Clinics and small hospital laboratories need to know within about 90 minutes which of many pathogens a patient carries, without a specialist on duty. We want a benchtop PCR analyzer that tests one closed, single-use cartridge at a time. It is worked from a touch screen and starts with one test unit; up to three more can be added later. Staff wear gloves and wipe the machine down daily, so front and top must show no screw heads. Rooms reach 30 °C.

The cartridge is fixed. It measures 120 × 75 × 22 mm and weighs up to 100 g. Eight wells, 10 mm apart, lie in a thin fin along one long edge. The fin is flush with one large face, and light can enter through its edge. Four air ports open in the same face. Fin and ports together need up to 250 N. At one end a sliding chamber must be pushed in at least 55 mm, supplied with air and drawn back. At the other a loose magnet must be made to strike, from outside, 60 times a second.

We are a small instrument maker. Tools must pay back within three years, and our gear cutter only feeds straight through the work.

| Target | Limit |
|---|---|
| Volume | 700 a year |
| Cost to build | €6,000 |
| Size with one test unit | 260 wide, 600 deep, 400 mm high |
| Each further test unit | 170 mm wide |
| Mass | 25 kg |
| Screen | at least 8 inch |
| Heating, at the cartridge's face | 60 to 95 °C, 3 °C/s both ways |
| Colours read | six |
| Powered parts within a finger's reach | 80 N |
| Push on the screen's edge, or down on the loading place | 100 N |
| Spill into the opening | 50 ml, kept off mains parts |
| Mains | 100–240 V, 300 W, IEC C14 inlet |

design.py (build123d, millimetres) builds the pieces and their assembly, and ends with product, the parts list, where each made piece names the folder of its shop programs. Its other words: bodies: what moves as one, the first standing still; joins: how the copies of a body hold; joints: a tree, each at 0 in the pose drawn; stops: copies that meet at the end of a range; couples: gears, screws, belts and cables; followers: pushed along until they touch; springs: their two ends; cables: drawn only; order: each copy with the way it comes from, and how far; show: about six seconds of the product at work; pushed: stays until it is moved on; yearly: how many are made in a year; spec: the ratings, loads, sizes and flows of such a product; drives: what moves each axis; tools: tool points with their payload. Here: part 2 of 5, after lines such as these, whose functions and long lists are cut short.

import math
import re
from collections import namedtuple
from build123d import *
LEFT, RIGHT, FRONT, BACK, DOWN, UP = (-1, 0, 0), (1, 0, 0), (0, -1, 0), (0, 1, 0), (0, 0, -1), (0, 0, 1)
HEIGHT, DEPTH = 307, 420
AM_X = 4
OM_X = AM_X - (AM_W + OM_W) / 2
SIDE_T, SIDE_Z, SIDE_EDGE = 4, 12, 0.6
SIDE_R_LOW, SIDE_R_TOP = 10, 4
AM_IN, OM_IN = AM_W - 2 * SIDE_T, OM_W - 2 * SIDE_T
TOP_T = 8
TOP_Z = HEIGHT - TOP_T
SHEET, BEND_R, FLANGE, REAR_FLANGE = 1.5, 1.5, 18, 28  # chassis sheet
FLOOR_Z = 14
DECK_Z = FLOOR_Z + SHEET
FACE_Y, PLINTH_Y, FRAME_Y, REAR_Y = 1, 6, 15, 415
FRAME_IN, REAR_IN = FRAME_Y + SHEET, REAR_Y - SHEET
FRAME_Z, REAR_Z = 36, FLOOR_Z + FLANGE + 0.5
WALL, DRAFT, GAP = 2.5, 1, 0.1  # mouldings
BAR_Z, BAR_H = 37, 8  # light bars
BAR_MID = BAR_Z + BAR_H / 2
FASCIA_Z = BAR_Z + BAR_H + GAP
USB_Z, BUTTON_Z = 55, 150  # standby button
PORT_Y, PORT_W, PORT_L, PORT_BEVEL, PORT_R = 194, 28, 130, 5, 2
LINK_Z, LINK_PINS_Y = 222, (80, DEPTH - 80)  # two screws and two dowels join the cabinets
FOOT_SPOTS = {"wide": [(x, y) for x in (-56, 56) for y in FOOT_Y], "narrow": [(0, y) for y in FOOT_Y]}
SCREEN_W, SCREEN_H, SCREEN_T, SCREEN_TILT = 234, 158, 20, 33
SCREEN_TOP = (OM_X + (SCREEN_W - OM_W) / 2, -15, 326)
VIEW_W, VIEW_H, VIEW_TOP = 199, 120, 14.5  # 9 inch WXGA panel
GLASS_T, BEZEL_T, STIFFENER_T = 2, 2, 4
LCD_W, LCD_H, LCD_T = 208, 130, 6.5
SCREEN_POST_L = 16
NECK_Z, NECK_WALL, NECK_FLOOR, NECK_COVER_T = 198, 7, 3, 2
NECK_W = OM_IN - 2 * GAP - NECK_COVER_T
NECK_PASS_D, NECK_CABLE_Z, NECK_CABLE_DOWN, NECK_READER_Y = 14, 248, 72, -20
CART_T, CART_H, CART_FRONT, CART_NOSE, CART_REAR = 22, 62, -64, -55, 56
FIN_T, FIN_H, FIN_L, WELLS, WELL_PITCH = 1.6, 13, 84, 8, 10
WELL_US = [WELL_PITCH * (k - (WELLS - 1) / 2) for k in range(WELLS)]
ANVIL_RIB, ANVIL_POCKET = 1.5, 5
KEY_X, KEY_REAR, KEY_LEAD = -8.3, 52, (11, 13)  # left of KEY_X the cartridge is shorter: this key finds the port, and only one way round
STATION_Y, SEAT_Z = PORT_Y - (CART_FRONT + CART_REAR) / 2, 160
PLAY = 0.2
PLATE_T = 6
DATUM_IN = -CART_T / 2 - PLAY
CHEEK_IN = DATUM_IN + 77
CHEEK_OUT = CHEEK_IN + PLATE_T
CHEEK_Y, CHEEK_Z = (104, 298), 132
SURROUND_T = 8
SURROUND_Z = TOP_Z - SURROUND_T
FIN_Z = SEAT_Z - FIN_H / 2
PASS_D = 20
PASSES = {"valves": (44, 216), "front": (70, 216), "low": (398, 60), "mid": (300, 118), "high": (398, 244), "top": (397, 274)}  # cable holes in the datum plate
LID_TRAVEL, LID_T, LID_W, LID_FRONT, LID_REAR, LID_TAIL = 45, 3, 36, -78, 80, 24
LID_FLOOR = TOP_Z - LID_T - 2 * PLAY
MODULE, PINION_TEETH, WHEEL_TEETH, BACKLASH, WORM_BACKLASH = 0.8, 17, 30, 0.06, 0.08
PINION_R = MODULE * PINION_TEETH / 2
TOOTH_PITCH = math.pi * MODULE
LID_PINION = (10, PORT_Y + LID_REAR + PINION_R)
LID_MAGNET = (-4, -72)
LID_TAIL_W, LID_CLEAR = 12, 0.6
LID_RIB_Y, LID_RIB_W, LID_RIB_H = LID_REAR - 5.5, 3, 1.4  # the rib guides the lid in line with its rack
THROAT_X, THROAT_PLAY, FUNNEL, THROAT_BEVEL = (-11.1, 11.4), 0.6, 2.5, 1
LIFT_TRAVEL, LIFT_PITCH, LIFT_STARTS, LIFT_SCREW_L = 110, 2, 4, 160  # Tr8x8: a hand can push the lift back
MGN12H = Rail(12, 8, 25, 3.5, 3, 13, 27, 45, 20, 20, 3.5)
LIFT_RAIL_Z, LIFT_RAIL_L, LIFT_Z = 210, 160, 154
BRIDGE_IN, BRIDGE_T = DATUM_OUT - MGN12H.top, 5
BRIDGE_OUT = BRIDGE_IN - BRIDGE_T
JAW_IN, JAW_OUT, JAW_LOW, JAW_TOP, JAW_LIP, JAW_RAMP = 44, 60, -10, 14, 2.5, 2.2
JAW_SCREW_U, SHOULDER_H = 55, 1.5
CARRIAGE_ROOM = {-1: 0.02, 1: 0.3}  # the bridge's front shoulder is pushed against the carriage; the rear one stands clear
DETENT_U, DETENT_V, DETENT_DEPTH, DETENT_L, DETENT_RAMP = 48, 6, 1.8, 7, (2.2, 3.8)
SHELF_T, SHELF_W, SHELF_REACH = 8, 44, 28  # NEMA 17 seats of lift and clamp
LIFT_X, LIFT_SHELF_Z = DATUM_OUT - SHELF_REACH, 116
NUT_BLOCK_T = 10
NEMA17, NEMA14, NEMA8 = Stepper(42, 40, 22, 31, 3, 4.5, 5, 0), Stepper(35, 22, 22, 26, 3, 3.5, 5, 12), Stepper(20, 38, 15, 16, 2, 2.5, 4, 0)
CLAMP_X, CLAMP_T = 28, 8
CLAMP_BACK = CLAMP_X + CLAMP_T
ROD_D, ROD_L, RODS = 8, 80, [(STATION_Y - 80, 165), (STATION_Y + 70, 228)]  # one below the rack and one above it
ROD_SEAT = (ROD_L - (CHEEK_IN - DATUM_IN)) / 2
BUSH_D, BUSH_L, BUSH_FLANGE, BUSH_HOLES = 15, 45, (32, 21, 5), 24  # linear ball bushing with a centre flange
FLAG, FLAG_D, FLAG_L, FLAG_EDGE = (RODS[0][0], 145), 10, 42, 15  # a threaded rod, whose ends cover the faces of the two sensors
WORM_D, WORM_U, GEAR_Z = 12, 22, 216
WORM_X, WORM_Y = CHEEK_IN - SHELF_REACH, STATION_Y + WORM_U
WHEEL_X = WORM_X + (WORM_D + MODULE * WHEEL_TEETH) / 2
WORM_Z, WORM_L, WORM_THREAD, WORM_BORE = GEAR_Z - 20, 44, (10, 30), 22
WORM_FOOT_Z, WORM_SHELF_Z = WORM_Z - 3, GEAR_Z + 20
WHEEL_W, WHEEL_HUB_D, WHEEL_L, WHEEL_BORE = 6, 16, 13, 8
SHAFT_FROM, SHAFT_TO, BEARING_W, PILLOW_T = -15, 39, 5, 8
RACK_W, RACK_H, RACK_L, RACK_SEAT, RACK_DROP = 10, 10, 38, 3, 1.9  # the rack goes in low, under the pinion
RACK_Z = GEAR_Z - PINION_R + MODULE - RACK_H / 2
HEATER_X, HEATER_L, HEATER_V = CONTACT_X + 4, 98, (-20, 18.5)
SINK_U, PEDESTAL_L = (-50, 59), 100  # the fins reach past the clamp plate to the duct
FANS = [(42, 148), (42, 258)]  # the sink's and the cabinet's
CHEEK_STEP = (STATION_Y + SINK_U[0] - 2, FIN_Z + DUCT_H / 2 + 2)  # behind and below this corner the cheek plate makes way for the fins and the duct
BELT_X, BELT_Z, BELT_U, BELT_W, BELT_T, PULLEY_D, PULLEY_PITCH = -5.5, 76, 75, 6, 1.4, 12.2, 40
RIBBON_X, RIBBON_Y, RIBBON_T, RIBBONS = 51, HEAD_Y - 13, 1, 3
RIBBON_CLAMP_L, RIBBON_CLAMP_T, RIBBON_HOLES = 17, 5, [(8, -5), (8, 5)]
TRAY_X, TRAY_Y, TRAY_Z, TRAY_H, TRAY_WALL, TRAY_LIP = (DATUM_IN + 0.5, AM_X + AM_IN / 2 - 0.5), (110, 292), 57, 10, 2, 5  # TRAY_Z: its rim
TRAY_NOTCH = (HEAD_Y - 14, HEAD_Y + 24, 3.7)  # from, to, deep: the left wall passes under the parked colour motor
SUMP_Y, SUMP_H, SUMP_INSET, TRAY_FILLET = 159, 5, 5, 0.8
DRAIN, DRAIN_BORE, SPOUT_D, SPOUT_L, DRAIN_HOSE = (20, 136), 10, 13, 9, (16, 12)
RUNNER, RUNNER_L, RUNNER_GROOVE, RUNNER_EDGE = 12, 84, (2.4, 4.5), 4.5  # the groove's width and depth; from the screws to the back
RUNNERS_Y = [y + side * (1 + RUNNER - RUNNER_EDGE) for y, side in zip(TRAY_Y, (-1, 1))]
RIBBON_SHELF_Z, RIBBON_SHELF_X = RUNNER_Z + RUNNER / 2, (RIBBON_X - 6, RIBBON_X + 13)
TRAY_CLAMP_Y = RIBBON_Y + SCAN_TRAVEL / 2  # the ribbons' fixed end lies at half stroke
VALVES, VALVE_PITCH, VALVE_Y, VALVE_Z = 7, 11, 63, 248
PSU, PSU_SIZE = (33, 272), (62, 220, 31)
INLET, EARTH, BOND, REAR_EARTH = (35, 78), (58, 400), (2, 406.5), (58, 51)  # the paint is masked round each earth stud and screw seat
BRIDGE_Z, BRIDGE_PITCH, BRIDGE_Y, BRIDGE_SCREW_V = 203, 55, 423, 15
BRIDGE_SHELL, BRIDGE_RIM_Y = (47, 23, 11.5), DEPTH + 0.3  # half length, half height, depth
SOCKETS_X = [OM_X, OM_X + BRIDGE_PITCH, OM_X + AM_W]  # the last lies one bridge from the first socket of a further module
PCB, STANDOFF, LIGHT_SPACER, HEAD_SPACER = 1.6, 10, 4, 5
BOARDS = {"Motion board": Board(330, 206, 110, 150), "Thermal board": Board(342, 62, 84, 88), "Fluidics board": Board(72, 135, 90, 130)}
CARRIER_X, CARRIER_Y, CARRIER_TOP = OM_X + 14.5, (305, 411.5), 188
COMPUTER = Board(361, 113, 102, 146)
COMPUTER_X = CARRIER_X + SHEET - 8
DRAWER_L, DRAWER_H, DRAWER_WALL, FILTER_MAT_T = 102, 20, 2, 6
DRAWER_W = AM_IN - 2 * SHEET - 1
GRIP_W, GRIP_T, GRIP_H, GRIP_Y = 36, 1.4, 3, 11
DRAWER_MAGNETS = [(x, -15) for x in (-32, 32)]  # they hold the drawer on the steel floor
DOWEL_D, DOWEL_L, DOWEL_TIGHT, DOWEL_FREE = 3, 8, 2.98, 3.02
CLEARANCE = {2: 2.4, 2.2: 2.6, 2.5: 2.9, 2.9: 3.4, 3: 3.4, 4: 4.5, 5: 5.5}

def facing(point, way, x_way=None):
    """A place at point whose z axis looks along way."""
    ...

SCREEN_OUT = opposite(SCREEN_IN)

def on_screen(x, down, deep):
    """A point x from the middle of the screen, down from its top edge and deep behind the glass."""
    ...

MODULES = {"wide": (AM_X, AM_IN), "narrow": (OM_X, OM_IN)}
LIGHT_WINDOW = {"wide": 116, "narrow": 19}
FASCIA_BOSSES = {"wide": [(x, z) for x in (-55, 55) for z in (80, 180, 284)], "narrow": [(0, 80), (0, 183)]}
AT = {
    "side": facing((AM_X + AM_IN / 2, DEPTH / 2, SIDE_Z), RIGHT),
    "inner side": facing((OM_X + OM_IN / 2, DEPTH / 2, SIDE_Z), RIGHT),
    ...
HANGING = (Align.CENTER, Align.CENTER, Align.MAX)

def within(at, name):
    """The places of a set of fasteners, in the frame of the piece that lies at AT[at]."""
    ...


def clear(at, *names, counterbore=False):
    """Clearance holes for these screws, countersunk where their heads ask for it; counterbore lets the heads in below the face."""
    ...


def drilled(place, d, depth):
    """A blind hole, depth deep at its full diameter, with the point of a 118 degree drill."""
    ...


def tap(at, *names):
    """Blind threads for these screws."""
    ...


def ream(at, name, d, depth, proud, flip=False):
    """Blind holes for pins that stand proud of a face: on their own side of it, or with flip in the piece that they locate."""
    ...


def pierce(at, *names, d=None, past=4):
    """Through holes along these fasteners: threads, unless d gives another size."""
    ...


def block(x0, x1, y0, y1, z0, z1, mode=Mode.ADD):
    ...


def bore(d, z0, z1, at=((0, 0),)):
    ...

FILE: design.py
def seat(d, z0, z1, at=((0, 0),), lead=0.5):
    """A bore from z0 to its mouth at z1, with a lead-in."""
    bore(d, min(z0, z1), max(z0, z1), at)
    with Locations(*[Pos(x, y, z1) * Rot(0 if z1 > z0 else 180, 0, 0) for x, y in at]):
        Cone(d / 2, d / 2 + lead, lead, align=HANGING, mode=Mode.SUBTRACT)


def span(x0, x1, y0, y1, r=0, mode=Mode.ADD):
    """A rectangle between these limits, in a sketch."""
    with Locations(((x0 + x1) / 2, (y0 + y1) / 2)):
        if r:
            RectangleRounded(abs(x1 - x0), abs(y1 - y0), r, mode=mode)
        else:
            Rectangle(abs(x1 - x0), abs(y1 - y0), mode=mode)


def outline(points, r=0, plane=Plane.XY):
    """The sketch of a polygon, its corners rounded by r."""
    area = sum(a[0] * b[1] - a[1] * b[0] for a, b in zip(points, points[1:] + points[:1]))
    with BuildSketch(plane) as shape:
        Polygon(*(points if area > 0 else points[::-1]), align=None)
        if r:
            fillet(shape.vertices(), r)
    return shape.sketch


def pad(x0, x1, y0, y1, r=0, z=0):
    """The sketch of a rectangle at height z."""
    with BuildSketch(Plane.XY.offset(z)) as shape:
        span(x0, x1, y0, y1, r)
    return shape.sketch


def pocket(x0, x1, y0, y1, z0, z1, r=0):
    extrude(pad(x0, x1, y0, y1, r, z0), z1 - z0, mode=Mode.SUBTRACT)


def turned(profile):
    """Revolves a list of (radius, z) about z."""
    revolve(outline(profile, plane=Plane.XZ), Axis.Z)


def flange(plane, length, height):
    """A flange bent up at a sheet's edge. The plane's x points out from that edge, y is up, and the bend runs along its z."""
    outer = BEND_R + SHEET
    with BuildSketch(plane) as section:
        with Locations((-outer, outer)):
            Circle(outer)
            Circle(BEND_R, mode=Mode.SUBTRACT)
        span(-outer, 0, 0, outer, mode=Mode.INTERSECT)
        span(-SHEET, 0, outer, height)
    extrude(section.sketch, length, dir=plane.z_dir)


def channel(width, y0, y1, height):
    """A sheet on z = 0 with a flange along each side."""
    flat = width / 2 - BEND_R - SHEET
    block(-flat, flat, y0, y1, 0, SHEET)
    flange(Plane((width / 2, y1, 0), RIGHT, FRONT), y1 - y0, height)
    flange(Plane((-width / 2, y0, 0), LEFT, BACK), y1 - y0, height)


def slots(places, length, width, angle=0):
    """Vent slots through a sheet."""
    with BuildSketch() as vents:
        with Locations(*places):
            SlotOverall(length, width, rotation=angle)
    extrude(vents.sketch, SHEET, mode=Mode.SUBTRACT)


def tray(x0, x1, y0, y1, r, depth, edge):
    """The outer body of a moulded tray whose rim lies on z = 0; a negative depth hangs it below."""
    slope = abs(depth) * math.tan(math.radians(DRAFT))
    with BuildPart() as body:
        loft([pad(x0, x1, y0, y1, r), pad(x0 + slope, x1 - slope, y0 + slope, y1 - slope, r - slope, depth)])
        if edge:
            fillet(body.edges().group_by(Axis.Z)[-1 if depth > 0 else 0], edge)
    return body.part


def boss(points, d, hole, root, top, hole_to):
    """Drafted screw bosses from a rounded root to top, cored from the top to hole_to."""
    slope, turn, high = math.tan(math.radians(DRAFT / 2)), Rot(0 if top > root else 180, 0, 0), abs(top - root)
    foot = d / 2 + high * slope
    with BuildPart(mode=Mode.PRIVATE) as post:
        with BuildSketch(Plane.XZ) as section:
            Polygon((0, -high - 1), (foot + 0.8, -high - 1), (foot + 0.8, -high), (foot, -high), (d / 2, 0), (0, 0), align=None)
            fillet(section.vertices().sort_by_distance((foot, -high, 0))[0], 0.6)
        revolve(axis=Axis.Z)
    with Locations(*[Pos(x, y, top) * turn for x, y in points]):
        add(post.part)
        Cone(hole / 2 - abs(top - hole_to) * slope, hole / 2, abs(top - hole_to), align=HANGING, mode=Mode.SUBTRACT)


def gear(teeth, first=0):
    """The sketch of an involute gear of 20 degrees; first is the angle of a tooth's middle."""
    pitch, angle = MODULE * teeth / 2, math.radians(20)
    base, tip, root = pitch * math.cos(angle), pitch + MODULE, pitch - 1.25 * MODULE
    half = (TOOTH_PITCH / 2 - BACKLASH) / 2 / pitch + math.tan(angle) - angle
    radii = [base + (tip - base) * k / 5 for k in range(6)]
    flank = [(r, half - math.tan(math.acos(base / r)) + math.acos(base / r)) for r in radii]
    with BuildSketch() as wheel:
        with BuildLine():
            for k in range(teeth):
                mid, step = math.radians(first) + 2 * math.pi * k / teeth, 2 * math.pi / teeth
                at = lambda r, a: (r * math.cos(mid + a), r * math.sin(mid + a))
                Line(at(root, -half), at(base, -half))
                Spline(*[at(r, -a) for r, a in flank])
                ThreePointArc(at(tip, -flank[-1][1]), at(tip, 0), at(tip, flank[-1][1]))
                Spline(*[at(r, a) for r, a in flank[::-1]])
                Line(at(base, half), at(root, half))
                ThreePointArc(at(root, half), at(root, step / 2), at(root, step - half))
        make_face()
    return wheel.sketch


def rack_gaps(middles, line, plane=Plane.XY):
    """The sketch of a rack's gaps, whose pitch line lies at y = line and whose teeth point to +y."""
    half, lean = (TOOTH_PITCH / 2 + BACKLASH) / 2, MODULE * math.tan(math.radians(20))
    with BuildSketch(plane) as gaps:
        with Locations(*[(x, line) for x in middles]):
            Polygon((-half + 1.25 * lean, -1.25 * MODULE), (half - 1.25 * lean, -1.25 * MODULE),
                    (half + 1.1 * lean, 1.1 * MODULE), (-half - 1.1 * lean, 1.1 * MODULE), align=None)
    return gaps.sketch


def flat_spots(at, name):
    return [(p.position.X, p.position.Y) for p in within(at, name)]


# ================================================================ cabinets
def side_plate(linked):
    with BuildPart() as plate:
        with BuildSketch() as shape:
            span(-DEPTH / 2, DEPTH / 2, 0, HEIGHT - SIDE_Z)
            fillet(shape.vertices().group_by(Axis.Y)[0], SIDE_R_LOW)
            fillet(shape.vertices().group_by(Axis.Y)[-1], SIDE_R_TOP)
        extrude(amount=SIDE_T)
        chamfer(plate.edges().filter_by(Plane.XY), SIDE_EDGE)
        clear("side", *[f"wide right {part}" for part in ("top", "floor", "frame", "rear")])
        if linked:
            pierce("inner side", "link", d=5.4)  # seat of a clinch nut M4, or clearance for the link screw
            for y, d in zip(LINK_PINS_Y, (DOWEL_TIGHT, DOWEL_D + 0.1)):  # each plate carries one dowel, and takes the other's
                bore(d, 0, SIDE_T, [(y - DEPTH / 2, LINK_Z - SIDE_Z)])
    return plate.part


def make_side_plate():
    return side_plate(False)


def make_inner_side_plate():
    return side_plate(True)


def top_plate(m):
    width = MODULES[m][1]
    with BuildPart() as top:
        block(-width / 2, width / 2, FRAME_Y + GAP, REAR_Y, 0, TOP_T)
        if m == "wide":
            port_x = -AM_X
            pocket(port_x - PORT_W / 2, port_x + PORT_W / 2, PORT_Y - PORT_L / 2, PORT_Y + PORT_L / 2, 0, TOP_T, PORT_R)
            chamfer(top.faces().sort_by(Axis.Z)[-1].inner_wires()[0].edges(), PORT_BEVEL)
            tap("wide top", "top front", "top rear")
        chamfer(top.faces().sort_by(Axis.Z)[-1].outer_wire().edges(), SIDE_EDGE)
        tap(f"{m} top", f"{m} left top", f"{m} right top")
    return top.part


def make_wide_top():
    return top_plate("wide")


def make_narrow_top():
    return top_plate("narrow")


CLINCH_HOLE = 4.2


def make_wide_floor():
    flat, end = AM_IN / 2 - BEND_R - SHEET, REAR_Y - BEND_R - SHEET
    with BuildPart() as floor:
        channel(AM_IN, PLINTH_Y + 2, end, FLANGE)
        flange(Plane((-flat, REAR_Y, 0), BACK, RIGHT), 2 * flat, FLANGE)
        slots([(x, y) for x in range(-55, 56, 10) for y in (56, 87)], 26, 6, 90)  # air inlet under the filter
        pocket(-22, 22, 0, 34, 0, SHEET, 4)  # a notch for the finger that draws the filter
        bore(4, 0, SHEET, [(x - AM_X, TRAY_Y[1]) for x in (DATUM_IN + 5, PSU[0] + PSU_SIZE[0] / 2 + 3.5)])  # drains on each side of the supply
        bore(DRAIN_HOSE[0], 0, SHEET, [(DRAIN[0] - AM_X, DRAIN[1])])
        pierce("wide floor", "wide left floor nuts", "wide right floor nuts", d=CLINCH_HOLE)
        clear("wide floor", "supply", "datum floor")
        bore(4, 0, SHEET, [(x - AM_X, y) for x, y in (EARTH, BOND)] + FOOT_SPOTS["wide"])
    return floor.part


def make_narrow_floor():
    flat, bend = OM_IN / 2 - BEND_R - SHEET, BEND_R + SHEET
    with BuildPart() as floor:
        channel(OM_IN, PLINTH_Y + bend, REAR_Y - bend, FLANGE)
        flange(Plane((-flat, REAR_Y, 0), BACK, RIGHT), 2 * flat, FLANGE)
        flange(Plane((flat, PLINTH_Y, 0), FRONT, LEFT), 2 * flat, FRAME_Z - FLOOR_Z - 0.5)
        slots([(0, y) for y in range(200, 281, 8)], 22, 4)  # air inlet
        pierce("narrow floor", "narrow left floor nuts", "narrow right floor nuts", d=CLINCH_HOLE)
        clear("narrow floor", "carrier")
        bore(4, 0, SHEET, FOOT_SPOTS["narrow"])
    return floor.part


def front_frame(m):
    at, window = f"{m} frame", LIGHT_WINDOW[m] / 2
    with BuildPart() as frame:
        channel(MODULES[m][1], FRAME_Z, TOP_Z, FLANGE)
        pierce(at, f"{m} left frame nuts", f"{m} right frame nuts", d=CLINCH_HOLE)
        clear(at, f"{m} fascia", f"{m} light")
        pocket(-window, window, BAR_MID - 2.5, BAR_MID + 2.5, 0, SHEET, 1)
        if m == "wide":
            for z in (66, 182):
                pocket(-42, 42, z, z + 100, 0, SHEET, 8)
        else:
            clear(at, "usb", "neck")
            pocket(-7.7, 7.7, USB_Z - 4, USB_Z + 4, 0, SHEET, 0.6)
            bore(23, 0, SHEET, [(0, BUTTON_Z)])
            bore(NECK_PASS_D, 0, SHEET, [(0, NECK_CABLE_Z)])
    return frame.part


def make_wide_front_frame():
    return front_frame("wide")


def make_narrow_front_frame():
    return front_frame("narrow")


def socket_window(x):
    pocket(x - 9.3, x + 9.3, BRIDGE_Z - 5.5, BRIDGE_Z + 5.5, 0, SHEET, 1)  # D-sub DE-9


def make_wide_rear_panel():
    with BuildPart() as panel:
        channel(AM_IN, REAR_Z, TOP_Z, REAR_FLANGE)
        pierce("wide rear", "wide left rear nuts", "wide right rear nuts", "inlet nuts", "wide bridge nuts", d=CLINCH_HOLE)
        clear("wide rear", "fans", "datum rear", "wide socket")
        for x, z in FANS:
            for k in range(-4, 5):
                slots([(x - AM_X, z + 6 * k)], round(2 * math.sqrt(28 ** 2 - (6 * k) ** 2)), 4)
        x, z = INLET[0] - AM_X, INLET[1]
        pocket(x - 23.7, x + 23.7, z - 14, z + 14, 0, SHEET, 1)  # IEC 60320 C14 inlet module
        for x in SOCKETS_X[1:]:
            socket_window(x - AM_X)
        bore(4, 0, SHEET, [(REAR_EARTH[0] - AM_X, REAR_EARTH[1])])
    return panel.part


COMPUTER_PORTS = [(-48, 16, 14), (-22, 14, 7), (-2, 14, 7), (18, 14, 7)]  # RJ45 and three USB-A: place along the board, width, height


def make_narrow_rear_panel():
    face = COMPUTER_X - PCB - OM_X
    with BuildPart() as panel:
        channel(OM_IN, REAR_Z, TOP_Z, REAR_FLANGE)
        pierce("narrow rear", "narrow left rear nuts", "narrow right rear nuts", "narrow bridge nut", d=CLINCH_HOLE)
        clear("narrow rear", "narrow socket")
        socket_window(0)
        for z, width, high in COMPUTER_PORTS:
            pocket(face - high - 0.6, face + 0.6, COMPUTER.z + z - width / 2 - 0.6, COMPUTER.z + z + width / 2 + 0.6, 0, SHEET, 0.6)
        slots([(0, z) for z in range(228, 285, 8)], 22, 4)
    return panel.part


FASCIA_TOP = {"wide": HEIGHT, "narrow": NECK_Z - GAP}
FASCIA_D = FRAME_Y - FACE_Y


def fascia_skin(m):
    half = MODULES[m][1] / 2 - GAP
    with BuildPart() as skin:
        add(tray(-half, half, FASCIA_Z, FASCIA_TOP[m], 1, FASCIA_D, 0.6))
        if m == "wide":  # the top edge follows the side plates' corners
            corner = SIDE_R_TOP - FACE_Y
            with BuildSketch(Plane.YZ) as edge:
                span(HEIGHT - corner - 0.5, HEIGHT + 1, FASCIA_D - corner - 0.2, FASCIA_D + 1)
                with Locations((HEIGHT - corner - 0.5, FASCIA_D - corner - 0.2)):
                    Circle(corner + 0.25, mode=Mode.SUBTRACT)
                span(HEIGHT - corner - 1, HEIGHT + 1, FASCIA_D - corner + 0.3, FASCIA_D + 1, mode=Mode.INTERSECT)
            extrude(amount=half + 1, both=True, mode=Mode.SUBTRACT)
    return skin.part


def fascia(m):
    half, inner = MODULES[m][1] / 2 - GAP - WALL, FASCIA_D - WALL
    with BuildPart() as cover:
        add(fascia_skin(m))
        add(tray(-half, half, FASCIA_Z + WALL, FASCIA_TOP[m] - WALL, 2, inner, 1.2), mode=Mode.SUBTRACT)
        boss(FASCIA_BOSSES[m], 5.8, 2.4, inner, 0, inner)
        if m == "narrow":
            pocket(-7.4, 7.4, USB_Z - 3.7, USB_Z + 3.7, inner, FASCIA_D, 0.5)  # USB-A
            bore(16.2, inner, FASCIA_D, [(0, BUTTON_Z)])
    return cover.part


def make_wide_fascia():
    return fascia("wide")


def make_narrow_fascia():
    return fascia("narrow")


def light_bar(m):
    half = MODULES[m][1] / 2 - GAP
    with BuildPart() as bar:
        with BuildSketch(Plane.YZ):
            span(-BAR_H / 2, BAR_H / 2, 0, FASCIA_D, 1)
        extrude(amount=half, both=True)
        tap(f"{m} bar", f"{m} light")
    return bar.part


def make_wide_light_bar():
    return light_bar("wide")


def make_narrow_light_bar():
    return light_bar("narrow")


def drawer_skin():
    front = GRIP_Y - PLINTH_Y - DRAWER_L / 2
    with BuildPart() as skin:
        add(tray(-DRAWER_W / 2, DRAWER_W / 2, -DRAWER_L / 2, DRAWER_L / 2, 3, -DRAWER_H, 2))
        extrude(pad(-GRIP_W / 2, GRIP_W / 2, front, front + GRIP_T, 0.6, -DRAWER_H), -GRIP_H)  # a lip to pull it by
    return skin.part


def make_filter_drawer():
    x, y = DRAWER_W / 2 - DRAWER_WALL, DRAWER_L / 2 - DRAWER_WALL
    with BuildPart() as drawer:
        add(drawer_skin())
        add(tray(-x, x, -y, y, 2, DRAWER_WALL - DRAWER_H, 1), mode=Mode.SUBTRACT)
        with BuildSketch(Plane.XY.offset(-DRAWER_H)):  # grid under the mat
            with GridLocations(32, 30, 4, 3):
                RectangleRounded(27, 25, 3)
        extrude(amount=DRAWER_WALL, mode=Mode.SUBTRACT)
        bore(6.1, -DRAWER_H, DRAWER_WALL - DRAWER_H, DRAWER_MAGNETS)
    return drawer.part


MAT_X, MAT_Y = (side / 2 - DRAWER_WALL + 0.3 for side in (DRAWER_W, DRAWER_L))  # larger than its drawer, so that no air passes round it
MAT = (-MAT_X, MAT_X, -MAT_Y, MAT_Y, 2)


def make_filter_mat():
    with BuildPart() as mat:
        extrude(pad(*MAT), FILTER_MAT_T)
    return mat.part


# ================================================================ screen and control module
def neck_corners():
    """The neck's outline in (y, height above its underside)."""
    _, y, z = on_screen(0, 0, SCREEN_T)
    slope = lambda level: y - (z - level) * math.tan(math.radians(SCREEN_TILT))
    return [(FRAME_Y, 0), (FRAME_Y, HEIGHT - NECK_Z), (slope(HEIGHT), HEIGHT - NECK_Z), (slope(NECK_Z), 0)]

def make_screen_neck():
    with BuildPart() as neck:
        extrude(outline(neck_corners(), 1.5), NECK_W)
        with BuildSketch(Plane.XY.offset(NECK_FLOOR)) as room:
            Polygon(*neck_corners(), align=None)
            offset(amount=-NECK_WALL - 6.5, kind=Kind.INTERSECTION)
            offset(amount=6.5)
        extrude(amount=NECK_W, mode=Mode.SUBTRACT)
        pierce("neck", "neck", "screen")
        tap("neck", "neck cover")
        clear("neck", "sample reader")
        for point, way in (((OM_X, FRAME_Y, NECK_CABLE_Z), BACK), ((OM_X, NECK_READER_Y, NECK_Z), DOWN),
                           (on_screen(OM_X - SCREEN_TOP[0], NECK_CABLE_DOWN, SCREEN_T), SCREEN_OUT)):
            with Locations(AT["neck"].inverse() * facing(point, way)):
                Cylinder(NECK_PASS_D / 2, NECK_WALL + 1, align=HANGING, mode=Mode.SUBTRACT)
    return neck.part


def make_neck_cover():
    with BuildPart() as cover:
        extrude(outline(neck_corners(), 1.5), NECK_COVER_T)
        clear("neck cover", "neck cover")
    return cover.part


SHELL_D, SHELL_RIM = SCREEN_T - GLASS_T - BEZEL_T, 3.1  # the long walls carry a push on the free end to the neck
SCREEN_CABLE = (OM_X - SCREEN_TOP[0], SCREEN_H / 2 - NECK_CABLE_DOWN)
VIEW_Y = (SCREEN_H - VIEW_H) / 2 - VIEW_TOP


def shell_skin():
    return tray(-SCREEN_W / 2, SCREEN_W / 2, -SCREEN_H / 2, SCREEN_H / 2, 2, -SHELL_D, 1.5)


def make_screen_shell():
    x, y, floor = SCREEN_W / 2 - WALL, SCREEN_H / 2 - SHELL_RIM, WALL - SHELL_D
    with BuildPart() as shell:
        add(shell_skin())
        add(tray(-x, x, -y, y, 2, floor, 1), mode=Mode.SUBTRACT)
        bore(CLINCH_HOLE + 0.3, BEZEL_T - SCREEN_POST_L, 0, flat_spots("shell", "screen posts"))
        clear("shell", "screen", "screen back")
        bore(NECK_PASS_D, -SHELL_D, floor, [SCREEN_CABLE])
    return shell.part


def make_screen_stiffener():
    with BuildPart() as plate:
        extrude(outline([(-106, -44), (-60, -44), (100, -20), (100, 30), (-60, 54), (-106, 54)], 3), STIFFENER_T)
        pocket(-SCREEN_W / 2, -55, -8, 21, 0, STIFFENER_T, 4)  # the display's socket and cable
        clear("stiffener", "screen")
    return plate.part


def make_display_frame():
    with BuildPart() as frame:
        with BuildSketch():
            RectangleRounded(SCREEN_W, SCREEN_H, 2)
            with Locations((0, VIEW_Y)):
                RectangleRounded(VIEW_W, VIEW_H, 0.5, mode=Mode.SUBTRACT)
        extrude(amount=BEZEL_T)
        bore(CLINCH_HOLE, 0, BEZEL_T, flat_spots("shell", "screen posts"))
    return frame.part


def make_touch_glass():
    with BuildPart() as glass:
        extrude(pad(-SCREEN_W / 2, SCREEN_W / 2, -SCREEN_H / 2, SCREEN_H / 2, 2), GLASS_T)
        pocket(0.5 - VIEW_W / 2, VIEW_W / 2 - 0.5, VIEW_Y + 0.5 - VIEW_H / 2, VIEW_Y + VIEW_H / 2 - 0.5, 0, GLASS_T)
    return glass.part


def make_display():
    with BuildPart() as lcd:
        block(-LCD_W / 2, LCD_W / 2, -LCD_H / 2, LCD_H / 2, -LCD_T, 0)
        block(0.5 - VIEW_W / 2, VIEW_W / 2 - 0.5, 0.5 - VIEW_H / 2, VIEW_H / 2 - 0.5, 0, BEZEL_T + GLASS_T)
        block(-66, -58, -10, 14, -LCD_T - 4, -LCD_T)  # LVDS and touch socket
    return lcd.part


def make_computer_carrier():
    y0, y1 = CARRIER_Y
    with BuildPart() as carrier:
        block(-y1, -y0, BEND_R + SHEET, CARRIER_TOP - DECK_Z, 0, SHEET)
        flange(Plane((-y0, 0, 0), FRONT, LEFT), y1 - y0, FLANGE)
        pierce("carrier", "carrier nuts", d=CLINCH_HOLE)
        bore(CLINCH_HOLE, 0, SHEET, flat_spots("carrier", "computer posts"))
        pocket(-COMPUTER.y - 30, -COMPUTER.y + 30, 50, 145, 0, SHEET, 6)
    return carrier.part


def bridge_skin():
    x, y, depth = BRIDGE_SHELL
    return tray(-x, x, -y, y, 4, -depth, 1.5)


def make_bridge_shell():
    x, y, depth = BRIDGE_SHELL
    with BuildPart() as shell:
        add(bridge_skin())
        add(tray(2 - x, x - 2, 2 - y, y - 2, 2, 2 - depth, 0.8), mode=Mode.SUBTRACT)
        boss(flat_spots("bridge shell", "bridge"), 4.6, 1.8, 2 - depth, BRIDGE_RIM_Y - BRIDGE_Y - PCB, 1.5 - depth)
        boss(flat_spots("bridge shell", "bridge shell"), 6.8, 4.2, 2 - depth, BRIDGE_RIM_Y - REAR_Y, -depth)  # these stand on the two rear panels
    return shell.part


# ================================================================ boards
def bare_board(at, x0, x1, y0, y1):
    with BuildPart() as board:
        extrude(pad(x0, x1, y0, y1, 1), PCB)
        bore(BOARD_HOLE[at], 0, PCB, flat_spots(at, BOARD_SCREWS.get(at, at)))
    return board.part


BOARD_EDGES = {**{name: (-b.w / 2, b.w / 2, -b.h / 2, b.h / 2) for name, b in BOARDS.items()},
               "wide light": (-68.5, 68.5, -5, 9), "narrow light": (-18.5, 18.5, -5, 9),
               "optics board": (-5.5, 13.5, -31, 52), "bridge board": (-44, 44, -9, 9)}
BOARD_SCREWS = {"bridge board": "bridge"}
STEPPERS = ("scan", "lift", "colour", "transfer", "clamp")
FRONT_SENSORS = ("lift home", "scan home", "clamp shut", "clamp open", "lid shut", "lid open")
PLUGS = {  # the middle of each connector on its board
    "Thermal board": {"supply": (-34, -25), "heater": (34, -7), "cut-out": (-35, -5), "plate fuse": (-35, 6), "motion": (0, 37), "fluidics": (21, 37), "link": (-21, 37),
                      "control": (35, 16), "probe": (20, -38), "fan": (-22, -38)},
    "Motion board": {"power": (0, -67), "control": (-28, -67), "optics": (27, -68), "interlock": (39, -68), "lid": (27, 68), "transfer home": (-48, 20), "fan": (-48, 40),
                     **{name: (48, 22 * k - 48) for k, name in enumerate(STEPPERS)}},
    "Fluidics board": {"power": (-24, -57), "light": (24, -58), "interlock": (-39, -20), "pump": (-32, 30), "beater": (-18, 30), "reader": (-2, 30),
                       "pressure": (14, 30), "vacuum": (28, 30), **{name: (12 * k - 30, 43) for k, name in enumerate(FRONT_SENSORS)},
                       **{f"valve {k + 1}": (30 - 10 * k, 56) for k in range(VALVES)}},
    "wide light": {"power": (-39, 4.6)}, "narrow light": {"power": (0, 4.6)}, "optics board": {"signal": (4, 42)},
}
BOARD_HOLE = {at: 2.7 if at == "bridge board" else 3.2 for at in BOARD_EDGES}


def make_motion_board():
    return bare_board("Motion board", *BOARD_EDGES["Motion board"])


def make_thermal_board():
    return bare_board("Thermal board", *BOARD_EDGES["Thermal board"])


def make_fluidics_board():
    return bare_board("Fluidics board", *BOARD_EDGES["Fluidics board"])


def make_wide_light_board():
    return bare_board("wide light", *BOARD_EDGES["wide light"])


def make_narrow_light_board():
    return bare_board("narrow light", *BOARD_EDGES["narrow light"])


def make_optics_board():
    return bare_board("optics board", *BOARD_EDGES["optics board"])


def make_bridge_board():
    return bare_board("bridge board", *BOARD_EDGES["bridge board"])


# ================================================================ mechanism frame and lid
def make_datum_plate():
    drawer_end, relief = PLINTH_Y + DRAWER_L, 2 * BEND_R  # one corner clears the bend of the floor
    with BuildPart() as plate:
        extrude(outline([(drawer_end, DECK_Z), (REAR_IN - relief, DECK_Z), (REAR_IN, DECK_Z + relief), (REAR_IN, SURROUND_Z), (20, SURROUND_Z), (20, 60),
                         (36, 60), (36, FRAME_Z), (drawer_end, FRAME_Z)], 0.5), PLATE_T)
        for sign in (-1, 1):  # slots for the cradle's jaws
            pocket(STATION_Y + sign * (JAW_IN - 1.5), STATION_Y + sign * (JAW_OUT + 1.5), SEAT_Z + JAW_LOW - 1.5,
                   SEAT_Z + JAW_TOP + LIFT_TRAVEL + 1.5, 0, PLATE_T, 2)
        pocket(140, 240, 24, TRAY_Z - TRAY_H - 1, 0, PLATE_T, 8)  # air ways between the bays
        pocket(306, 364, 238, 268, 0, PLATE_T, 8)
        pocket(306, 346, 142, 186, 0, PLATE_T, 8)
        bore(PASS_D, 0, PLATE_T, PASSES.values())
        seat(NEMA17.pilot + 0.1, PLATE_T, 0, [(STATION_Y + BELT_U, BELT_Z)])
        with BuildSketch():  # the idler's slot tensions the belt
            with Locations((STATION_Y - BELT_U, BELT_Z)):
                SlotOverall(10, 5.4)
        extrude(amount=PLATE_T, mode=Mode.SUBTRACT)
        seat(ROD_D + 0.05, PLATE_T - ROD_SEAT, PLATE_T, flat_spots("datum", "rods datum"), 0.3)
        clear("datum", "lift shelf", "anvil", "rods datum", "transfer mount", "guard", "scan motor", "valve block", "pump", "tanks", "runners", "hood")
        bore(DOWEL_TIGHT, 0, PLATE_T, [spot for rail in ("lift", "transfer", "scan") for spot in flat_spots("datum", f"{rail} rail pins")])
        pierce("datum", "lift rail", "transfer rail", "scan rail", "lift home", "clamp shut", "transfer home", "scan home", "scan stop", "transfer stop",
               *[f"{name} posts" for name in BOARDS])
        tap("datum", "datum floor", "datum rear", "surround datum")
    return plate.part


def make_cheek_plate():
    front, rear, step, step_z = CHEEK_Y[0] - STATION_Y, CHEEK_Y[1] - STATION_Y, CHEEK_STEP[0] - STATION_Y, CHEEK_STEP[1]
    with BuildPart() as plate:
        extrude(outline([(front, CHEEK_Z), (step, CHEEK_Z), (step, step_z), (rear, step_z), (rear, SURROUND_Z), (front, SURROUND_Z)], PLATE_T / 2), PLATE_T)
        pocket(-6.5, 6.5, RACK_Z - 9, RACK_Z + 7, 0, PLATE_T, 2)  # the rack's tail
        pocket(WORM_U - 5, WORM_U + 5, GEAR_Z - 11, GEAR_Z + 11, 0, PLATE_T, 2)  # the worm wheel's rim
        pocket(-80, -28, 210, 250, 0, PLATE_T, 8)
        seat(ROD_D + 0.05, ROD_SEAT, 0, flat_spots("cheek", "rods cheek"), 0.3)
        clear("cheek", "rods cheek", "front pillow", "rear pillow", "worm frame", "reader")
        bore(DOWEL_TIGHT, 0, PLATE_T, flat_spots("cheek", "front pillow pin") + flat_spots("cheek", "rear pillow pin"))
        pierce("cheek", "clamp open")
        tap("cheek", "surround cheek")
    return plate.part


LID_SEAL_T, LID_SEAL_W, LID_SEAL_SET = 3, 3, 2.1  # soft open-cell foam, squeezed 30 % by the shut lid
LID_SEAL = (0, LID_SEAL_W, LID_FRONT + 4, LID_REAR - LID_TAIL_W - 3)
LID_GAPS = [LID_PINION[0] + TOOTH_PITCH * k for k in range(-20, 3)]


def throat(left, front, rear, height):
    """The room of one step of the port: a funnel above, a bevel below."""
    y0, y1 = STATION_Y - PORT_Y + front - THROAT_PLAY, STATION_Y - PORT_Y + rear + THROAT_PLAY
    with BuildPart() as room:
        extrude(pad(left, THROAT_X[1], y0, y1, 2.1), height)
        for width, z, side in ((FUNNEL, height - FUNNEL, 0), (THROAT_BEVEL, -1, -1)):
            with BuildPart() as mouth:
                extrude(pad(left - width, THROAT_X[1] + width, y0 - width, y1 + width, 2.1 + width, z), width + 1)
                chamfer(mouth.edges().group_by(Axis.Z)[side], width)
    return room.part


def make_port_surround():
    floor, rear = LID_FLOOR - SURROUND_Z, LID_REAR + MODULE + LID_CLEAR
    pinion = (LID_PINION[0], LID_PINION[1] - PORT_Y)
    with BuildPart() as surround:
        extrude(pad(-49, CHEEK_OUT + 3, CHEEK_Y[0] - PORT_Y, CHEEK_Y[1] - PORT_Y + 2, 4), SURROUND_T)
        with BuildSketch(Plane.XY.offset(floor)):  # the lid's track
            span(-LID_W / 2 - LID_SEAL_SET, LID_W / 2 + LID_TRAVEL + PLAY, LID_FRONT - LID_CLEAR, rear, 2.5)
            span(-LID_W / 2 - LID_TAIL - PLAY, 0, LID_REAR - LID_TAIL_W - LID_CLEAR, rear, 2.5)
            with Locations(pinion):
                Circle(13)
        extrude(amount=SURROUND_T, mode=Mode.SUBTRACT)
        extrude(pad(5 - LID_W / 2 - LID_TAIL, LID_W / 2 + LID_TRAVEL - 5, LID_RIB_Y - LID_RIB_W / 2, LID_RIB_Y + LID_RIB_W / 2, 1.4, floor), LID_RIB_H)
        add(throat(THROAT_X[0], CART_NOSE, KEY_REAR, floor), mode=Mode.SUBTRACT)
        add(throat(KEY_X - 0.3, CART_FRONT, CART_REAR, floor), mode=Mode.SUBTRACT)
        bore(7.1, 0, floor, [pinion])
        clear("surround", "surround datum", "surround cheek", "lid motor", "top front", "top rear")
        pierce("surround", "lid shut", "lid open", past=1)
    return surround.part


def lid_blank():
    half, back = LID_W / 2, LID_REAR + MODULE
    with BuildPart() as lid:
        extrude(outline([(-half, LID_FRONT), (half, LID_FRONT), (half, back), (-half - LID_TAIL, back),
                         (-half - LID_TAIL, LID_REAR - LID_TAIL_W), (-half, LID_REAR - LID_TAIL_W)], 2.6), LID_T)
        extrude(rack_gaps(LID_GAPS[1:], LID_REAR), LID_T, mode=Mode.SUBTRACT)
    return lid.part


def make_lid():
    with BuildPart() as lid:
        add(lid_blank())
        bore(5.85, 0, 2, [LID_MAGNET])  # grips a 6 mm magnet, which the track's floor keeps from dropping out
        groove = (LID_RIB_W + 0.3) / 2
        pocket(-LID_W - LID_TAIL, LID_W, LID_RIB_Y - groove, LID_RIB_Y + groove, 0, LID_RIB_H + 0.1)
    return lid.part


def make_lid_seal():
    with BuildPart() as seal:
        extrude(pad(*LID_SEAL), LID_SEAL_T)
    return seal.part


SUMP_FLOOR = -TRAY_H - SUMP_H


def level_edges(part, z, x0, x1, y0, y1):
    """The edges at height z that lie within these limits."""
    return part.edges().filter_by(lambda e: (b := e.bounding_box()).size.Z < 0.01 and abs(b.min.Z - z) < 0.01
                                  and x0 < b.min.X and b.max.X < x1 and y0 < b.min.Y and b.max.Y < y1)


def pan(wall):
    """The tray with its sump, wall inside its skin."""
    (x0, x1), (y0, y1), inset, floor = TRAY_X, TRAY_Y, SUMP_INSET + wall, wall - TRAY_H
    with BuildPart() as body:
        add(tray(x0 + wall, x1 - wall, y0 + wall, y1 - wall, 5 - wall, floor, 3 - wall))
        add(Pos(0, 0, floor) * tray(x0 + inset, x1 - inset, y0 + inset, SUMP_Y - wall, 5 - wall, -SUMP_H, 3 - wall))
        fillet(level_edges(body, floor, x0 + inset - 1, x1 - inset + 1, y0 + inset - 1, SUMP_Y + 1), TRAY_FILLET + wall)
    return body.part


def round_drain(part, z):
    return level_edges(part, z, *[v + side * SPOUT_D for v in DRAIN for side in (-1, 1)])


def drip_tray_skin():
    with BuildPart() as skin:
        add(pan(0))
        extrude(pad(TRAY_X[0] + 6, TRAY_X[1] - 6, TRAY_Y[0] - TRAY_LIP, TRAY_Y[1] + TRAY_LIP, 3), -TRAY_WALL)  # a lip at each end rides in the runners
        fillet(level_edges(skin, -TRAY_WALL, *TRAY_X, *TRAY_Y).filter_by(Axis.X), TRAY_FILLET)
        with Locations((*DRAIN, SUMP_FLOOR)):
            Cone(SPOUT_D / 2 - 0.2, SPOUT_D / 2, SPOUT_L, align=HANGING)
        fillet(round_drain(skin, SUMP_FLOOR), TRAY_FILLET)
    return skin.part


def tray_notch():
    """The outline of the notch, on the left wall."""
    front, rear, deep = TRAY_NOTCH
    return side_sketch([(front - 1, 2), (front, -deep), (rear, -deep), (rear + 1, 2)], TRAY_X[0], 1)


def make_drip_tray():
    weir, pipe = TRAY_WALL - TRAY_H, SUMP_H + TRAY_WALL + SPOUT_L
    with BuildPart() as drip_tray:
        add(drip_tray_skin())
        add(pan(TRAY_WALL), mode=Mode.SUBTRACT)
        with Locations((*DRAIN, weir)):  # the stand-pipe
            Cone(SPOUT_D / 2 + 0.3, SPOUT_D / 2 + 0.2, SUMP_H, align=HANGING)
            Cone(DRAIN_BORE / 2 - 0.2, DRAIN_BORE / 2 + 0.1, pipe, align=HANGING, mode=Mode.SUBTRACT)
        fillet(round_drain(drip_tray, weir - SUMP_H), TRAY_FILLET)
        extrude(tray_notch(), 2 * TRAY_WALL, dir=RIGHT, mode=Mode.SUBTRACT)
    return drip_tray.part


def make_tray_runner():
    (width, depth), face = RUNNER_GROOVE, RUNNER - RUNNER_EDGE
    with BuildPart() as runner:
        block(0, RUNNER_L, -RUNNER_EDGE, face, -RUNNER / 2, RUNNER / 2)
        block(0, RUNNER_L, face - depth, face, -width / 2, width / 2, Mode.SUBTRACT)
        tap("front runner", "runners")
        pierce("front runner", "ribbon shelf", past=RUNNER)
    return runner.part


TRAY_STUDS = [(RIBBON_X + x, TRAY_CLAMP_Y + y) for x, y in RIBBON_HOLES]


def make_ribbon_shelf():  # carries the ribbons over the tray
    with BuildPart() as shelf:
        extrude(pad(*RIBBON_SHELF_X, RUNNERS_Y[0] - RUNNER_EDGE, RUNNERS_Y[1] + RUNNER_EDGE, 2), SHEET)
        clear("ribbon shelf", "ribbon shelf")
        bore(3, 0, SHEET, TRAY_STUDS)
    return shelf.part


# ================================================================ lift
def make_motor_shelf():
    with BuildPart() as shelf:
        extrude(pad(-SHELF_W / 2, SHELF_REACH, -SHELF_W / 2, SHELF_W / 2, 2), SHELF_T)
        seat(NEMA17.pilot + 0.1, 0, SHELF_T)  # NEMA 17
        chamfer(shelf.faces().sort_by(Axis.Z)[0].inner_wires()[0].edges(), 0.5)
        clear("lift shelf", "lift motor")
        tap("lift shelf", "lift shelf")
    return shelf.part


def make_lift_bridge():
    top, low, seat_v = SEAT_Z + JAW_TOP - LIFT_Z, -18, SEAT_Z + JAW_LOW - LIFT_Z
    with BuildPart() as bridge:
        extrude(outline([(-38, low), (38, low), (JAW_OUT, seat_v - 5), (JAW_OUT, top), (-JAW_OUT, top), (-JAW_OUT, seat_v - 5)], 3), BRIDGE_T)
        for side in (-1, 1):  # shoulders locate the carriage and the jaws; each jaw stands on a ledge
            extrude(pad(side * (MGN12H.block_w / 2 + CARRIAGE_ROOM[side]), side * JAW_IN, seat_v, top - 2, 1, BRIDGE_T), SHOULDER_H)
            extrude(pad(side * (JAW_IN + 5.5), side * (JAW_OUT - 2), seat_v - 3.5, seat_v, 1, BRIDGE_T), SHOULDER_H)
        clear("lift bridge", "lift bridge", "nut block", "front jaw", "rear jaw")
        bore(CLEARANCE[5], 0, BRIDGE_T, [(DETENT_U, SEAT_Z + DETENT_V - LIFT_Z)])  # the spring plunger is fitted and set through here
    return bridge.part


def make_lift_nut_block():
    with BuildPart() as nut_block:
        extrude(pad(-10, BRIDGE_OUT - LIFT_X, -23, 23, 2), NUT_BLOCK_T)
        seat(10.3, NUT_BLOCK_T, 0)
        clear("nut block", "lift nut")
        tap("nut block", "nut block")
    return nut_block.part


def cradle_jaw(name, sign, end):
    half = CART_T / 2 + PLAY
    with BuildPart() as jaw:
        block(BRIDGE_IN, half + JAW_LIP, sign * JAW_IN, sign * JAW_OUT, JAW_LOW, JAW_TOP)
        pocket(-half, half, sign * 30, end + sign * PLAY, 0, JAW_TOP, 2.6)
        rim = jaw.edges().filter_by_position(Axis.Z, JAW_TOP, JAW_TOP).filter_by_position(Axis.X, -half - 0.1, half + 0.1)
        chamfer([e for e in rim if JAW_IN + 0.1 < abs(e.center().Y) < JAW_OUT - 0.1],
                JAW_RAMP, JAW_RAMP / math.tan(math.radians(30)), reference=jaw.faces().sort_by(Axis.Z)[-1])  # a ramp of 30 degrees leads the cartridge in
        tap("cartridge", name)
    return jaw.part


def make_front_cradle_jaw():
    return cradle_jaw("front jaw", -1, CART_NOSE)


def make_rear_cradle_jaw():
    with BuildPart() as jaw:
        add(cradle_jaw("rear jaw", 1, CART_REAR))
        with Locations(facing((DATUM_IN, DETENT_U, DETENT_V), RIGHT)):
            Cylinder(2.5, DATUM_IN - BRIDGE_IN, align=HANGING, mode=Mode.SUBTRACT)  # M5 for the spring plunger
    return jaw.part


def make_anvil():
    """Backs the cartridge's fin against the heater. It insulates: narrow ribs touch between the wells, and air lies behind each well."""
    face, half = CART_T / 2 - FIN_T - PLAY, (WELL_PITCH - ANVIL_RIB) / 2
    with BuildPart() as anvil:
        block(DATUM_IN, face, -FIN_L / 2, FIN_L / 2, -FIN_H, -0.5)
        chamfer(anvil.edges().filter_by(Axis.Y).group_by(Axis.Z)[-1].sort_by(Axis.X)[-1], 1.5)
        for u in WELL_US:
            pocket(face - ANVIL_POCKET, face + ANVIL_POCKET, u - half, u + half, -FIN_H, 0, 2.1)
        tap("anvil", "anvil")
    return anvil.part


# ================================================================ clamp
BUSH_SEAT = BUSH_D + 0.05


def make_clamp_plate():
    half, low, top, tongue = 58, -33, 36.5, RACK_Z - FIN_Z + 9
    (front_u, front_v), (rear_u, rear_v) = rods = [(y - STATION_Y, z - FIN_Z) for y, z in RODS]
    reach, side, flag = BUSH_FLANGE[0] / 2 + 1, BUSH_FLANGE[1] / 2, FLAG[1] - FIN_Z
    with BuildPart() as plate:
        extrude(outline([(-half, low), (half, low), (half, 26), (half + 5, 33), (half + 5, rear_v - side), (rear_u + reach, rear_v - side),
                         (rear_u + reach, rear_v + side), (46, rear_v + side), (46, top), (8.5, top), (8.5, tongue), (-8.5, tongue), (-8.5, top),
                         (-half, top), (-half, front_v + side), (front_u - reach, front_v + side), (front_u - reach, flag - FLAG_EDGE), (-half, flag - FLAG_EDGE)], 3), CLAMP_T)
        pocket(-PEDESTAL_L / 2 - 2, PEDESTAL_L / 2 + 2, HEATER_V[0] - 1.2, HEATER_V[1] + 1.2, 0, CLAMP_T, 3)
        rack = RACK_Z - FIN_Z
        pocket(-RACK_W / 2 - 0.05, RACK_W / 2 + 0.05, rack - RACK_H / 2 - RACK_DROP - 2, tongue + 3, CLAMP_T - RACK_SEAT, CLAMP_T, 1.6)
        seat(BUSH_SEAT, CLAMP_T, 0, rods)
        bore(FLAG_D, 0, CLAMP_T, [(FLAG[0] - STATION_Y, flag)])
        clear("clamp plate", "rack")
        pierce("clamp plate", "manifold", "shoulders", "bushes")
    return plate.part


RACK_GAPS = [WHEEL_X - (CLAMP_BACK - RACK_SEAT) + TOOTH_PITCH * k for k in range(-3, 6)]


def make_clamp_rack():
    with BuildPart() as rack:
        block(0, RACK_L, -RACK_W / 2, RACK_W / 2, -RACK_H / 2, RACK_H / 2)
        extrude(rack_gaps(RACK_GAPS, RACK_H / 2 - MODULE, Plane.XZ), RACK_W, both=True, mode=Mode.SUBTRACT)
        tap("rack", "rack")
    return rack.part


BEARING_GRIP, PILLOW_BORE, FOOT_BORE = 0.006, 12.99, 15.99  # k5 journals, N7 housings
FLOATING_BORE, BEARING_FLOAT = 13.02, 0.7  # G7: the front bearing locates the pinion shaft; the rear one slides, and a wave washer takes up 0.3 either way
JOURNAL_R, SEAT_R = (6 + BEARING_GRIP) / 2, WHEEL_BORE / 2 - 0.01  # 686 bearings; the worm wheel's seat
WHEEL_FROM = WORM_U - WHEEL_W / 2
SHAFT_PROFILE = [(0, SHAFT_FROM), (JOURNAL_R - 0.3, SHAFT_FROM), (JOURNAL_R, SHAFT_FROM + 0.3), (JOURNAL_R, SHAFT_FROM + BEARING_W),
                 (4, SHAFT_FROM + BEARING_W), (4, -RACK_W / 2), (PINION_R + MODULE, -RACK_W / 2), (PINION_R + MODULE, RACK_W / 2), (5, RACK_W / 2),
                 (5, WHEEL_FROM), (SEAT_R, WHEEL_FROM), (SEAT_R, SHAFT_TO - BEARING_W - 0.3), (SEAT_R - 0.3, SHAFT_TO - BEARING_W),
                 (JOURNAL_R, SHAFT_TO - BEARING_W), (JOURNAL_R, SHAFT_TO - 0.3), (JOURNAL_R - 0.3, SHAFT_TO), (0, SHAFT_TO)]
SHAFT_FLAT = (3.5, WORM_U + 3.5, WORM_U + 9.5)  # from the axis; from, to


def make_pinion_shaft():
    with BuildPart() as shaft:
        turned(SHAFT_PROFILE)
        bore(20, -RACK_W / 2, RACK_W / 2)
        extrude(Pos(0, 0, -RACK_W / 2) * gear(PINION_TEETH), RACK_W)
        block(SHAFT_FLAT[0], 6, -4, 4, *SHAFT_FLAT[1:], mode=Mode.SUBTRACT)
    return shaft.part


WHEEL_R = MODULE * WHEEL_TEETH / 2
WHEEL_RIM = WHEEL_R + 1.5 * MODULE
WHEEL_PROFILE = [(WHEEL_BORE / 2, 0), (WHEEL_RIM, 0), (WHEEL_RIM, WHEEL_W), (WHEEL_HUB_D / 2, WHEEL_W), (WHEEL_HUB_D / 2, WHEEL_L - 0.3),
                 (WHEEL_HUB_D / 2 - 0.3, WHEEL_L), (WHEEL_BORE / 2, WHEEL_L)]


def wheel_gap(w):
    """The section of the worm wheel's gap, w from its middle plane: what the worm's thread sweeps out there. The worm lies along x, toward +y."""
    lean, rise, reach, flanks = math.tan(math.radians(20)), TOOTH_PITCH / (2 * math.pi), WORM_D / 2 + 1.25 * MODULE, []
    for side in (-1, 1):
        flank = []
        for r in [reach - 2.25 * MODULE * k / 5 for k in range(6)]:
            depth = math.sqrt(r ** 2 - w ** 2)
            along = side * (TOOTH_PITCH / 4 + (WORM_D / 2 - r) * lean) - rise * math.asin(w / r)
            touch = (WORM_D / 2 - depth) / (rise * w / r ** 2 - side * lean * depth / r)  # here the flank's normal passes through the pitch point
            flank.append(Vector(touch, WHEEL_X - WORM_X - depth).rotate(Axis.Z, math.degrees((touch - along) / WHEEL_R)))
        flanks.append(flank)
    root = WHEEL_X - WORM_X - math.sqrt(reach ** 2 - w ** 2)
    with BuildSketch(Plane.XY.offset(WHEEL_W / 2 + w)) as section:
        with BuildLine():
            for flank in flanks:
                Spline(*flank)
            Polyline(flanks[0][0], *[flank[0].normalized() * (root - 0.05) for flank in flanks], flanks[1][0])
            Line(flanks[0][-1], flanks[1][-1])
        make_face()
    return section.sketch


def worm_wheel():
    """A bought, throated wheel: its teeth wrap round the worm, and touch it along lines."""
    with BuildPart() as gap:
        loft([wheel_gap((WHEEL_W + 0.4) * k / 4) for k in range(-2, 3)])
    with BuildPart() as wheel:
        turned(WHEEL_PROFILE)
        with Locations((0, 0, WHEEL_W / 2)):
            Torus(WHEEL_X - WORM_X, WORM_D / 2 - MODULE, mode=Mode.SUBTRACT)  # the throat
        with PolarLocations(0, WHEEL_TEETH):
            add(gap.part, mode=Mode.SUBTRACT, clean=False)
        pierce("worm wheel", "worm wheel", past=2)
    return wheel.part


WORM_TIP, WORM_ROOT = WORM_D / 2 + MODULE, WORM_D / 2 - 1.25 * MODULE
WORM_NECK, WORM_JOURNAL = WORM_ROOT - 0.3, (5 + BEARING_GRIP) / 2
WORM_RUN_IN, WORM_RUN_OUT = WORM_TIP - WORM_NECK, 4.5  # tapers take the feather edges off the hardened thread
WORM_PROFILE = [(0, 0), (2.2, 0), (WORM_JOURNAL, 0.3), (WORM_JOURNAL, BEARING_W), (4, BEARING_W), (4, WORM_THREAD[0]), (WORM_NECK, WORM_THREAD[0]),
                (WORM_TIP, WORM_THREAD[0] + WORM_RUN_IN), (WORM_TIP, WORM_THREAD[1] - WORM_RUN_OUT), (WORM_NECK, WORM_THREAD[1]), (WORM_NECK, WORM_THREAD[1] + 4),
                (WORM_TIP, WORM_THREAD[1] + 4), (WORM_TIP, WORM_L - 0.3), (WORM_TIP - 0.3, WORM_L), (0, WORM_L)]
WORM_GAP = TOOTH_PITCH / 2 + WORM_BACKLASH - 2.5 * MODULE * math.tan(math.radians(20))  # the groove's width at the root
WORM_START = GEAR_Z - WORM_Z - 4.5 * TOOTH_PITCH  # where the groove's middle crosses +x


def make_worm():
    flare = (WORM_TIP + 0.2 - WORM_ROOT) * math.tan(math.radians(20))
    section = outline([(WORM_ROOT, -WORM_GAP / 2), (WORM_TIP + 0.2, -WORM_GAP / 2 - flare),
                       (WORM_TIP + 0.2, WORM_GAP / 2 + flare), (WORM_ROOT, WORM_GAP / 2)], plane=Plane.XZ)
    one_turn = Solid.sweep(section.face(), Edge.make_helix(TOOTH_PITCH, TOOTH_PITCH, WORM_D / 2), is_frenet=True)
    with BuildPart() as worm:
        turned(WORM_PROFILE)
        for k in range(9):
            add(Pos(0, 0, WORM_START + k * TOOTH_PITCH) * one_turn, mode=Mode.SUBTRACT, clean=False)
        drilled(Pos(0, 0, WORM_L), 5.02, WORM_BORE)
        pierce("worm", "worm", past=1)
    return worm.part


ACCESS, ACCESS_D = (NEMA17.holes / 2, NEMA17.holes / 2), 6.5  # the way through the foot to one motor screw


def make_worm_frame():
    """The motor's pilot and the seat of the worm's bearing are bored in line, in one piece."""
    shelf, half, foot, web = WORM_SHELF_Z - WORM_FOOT_Z, SHELF_W / 2, 11, (-5.5, 4)
    with BuildPart() as frame:
        with BuildSketch(Plane.XZ.offset(-half)) as section:
            span(-half, SHELF_REACH, shelf, shelf + SHELF_T)
            span(-foot, SHELF_REACH, 0, SHELF_T)
            span(*web, 0, shelf)
            fillet(section.vertices().filter_by_position(Axis.X, *web), 5.1)
        extrude(amount=SHELF_W)
        block(-half, SHELF_REACH, -half, foot + 1, SHELF_T, shelf, Mode.SUBTRACT)
        block(-half, SHELF_REACH, -half, -foot, 0, SHELF_T, Mode.SUBTRACT)
        seat(NEMA17.pilot + 0.1, shelf, shelf + SHELF_T)  # NEMA 17
        seat(FOOT_BORE, SHELF_T - BEARING_W, SHELF_T)  # 625 bearing
        bore(12, 0, SHELF_T)
        bore(ACCESS_D, 0, SHELF_T, [ACCESS])
        clear("worm frame", "clamp motor")
        tap("worm frame", "worm frame")
    return frame.part


def pillow_block(d, depth):
    with BuildPart() as pillow:
        extrude(pad(-10, CHEEK_IN - WHEEL_X, -14.5, 14.5, 1), PILLOW_T)
        seat(d, PILLOW_T - depth, PILLOW_T)  # 686 bearing
        bore(10.5, 0, PILLOW_T)
        tap("front pillow", "front pillow")
        ream("front pillow", "front pillow pin", DOWEL_FREE, 3.5, 3, flip=True)
    return pillow.part


def make_pillow_block():
    return pillow_block(PILLOW_BORE, BEARING_W)


def make_floating_pillow_block():
    return pillow_block(FLOATING_BORE, BEARING_W + BEARING_FLOAT)
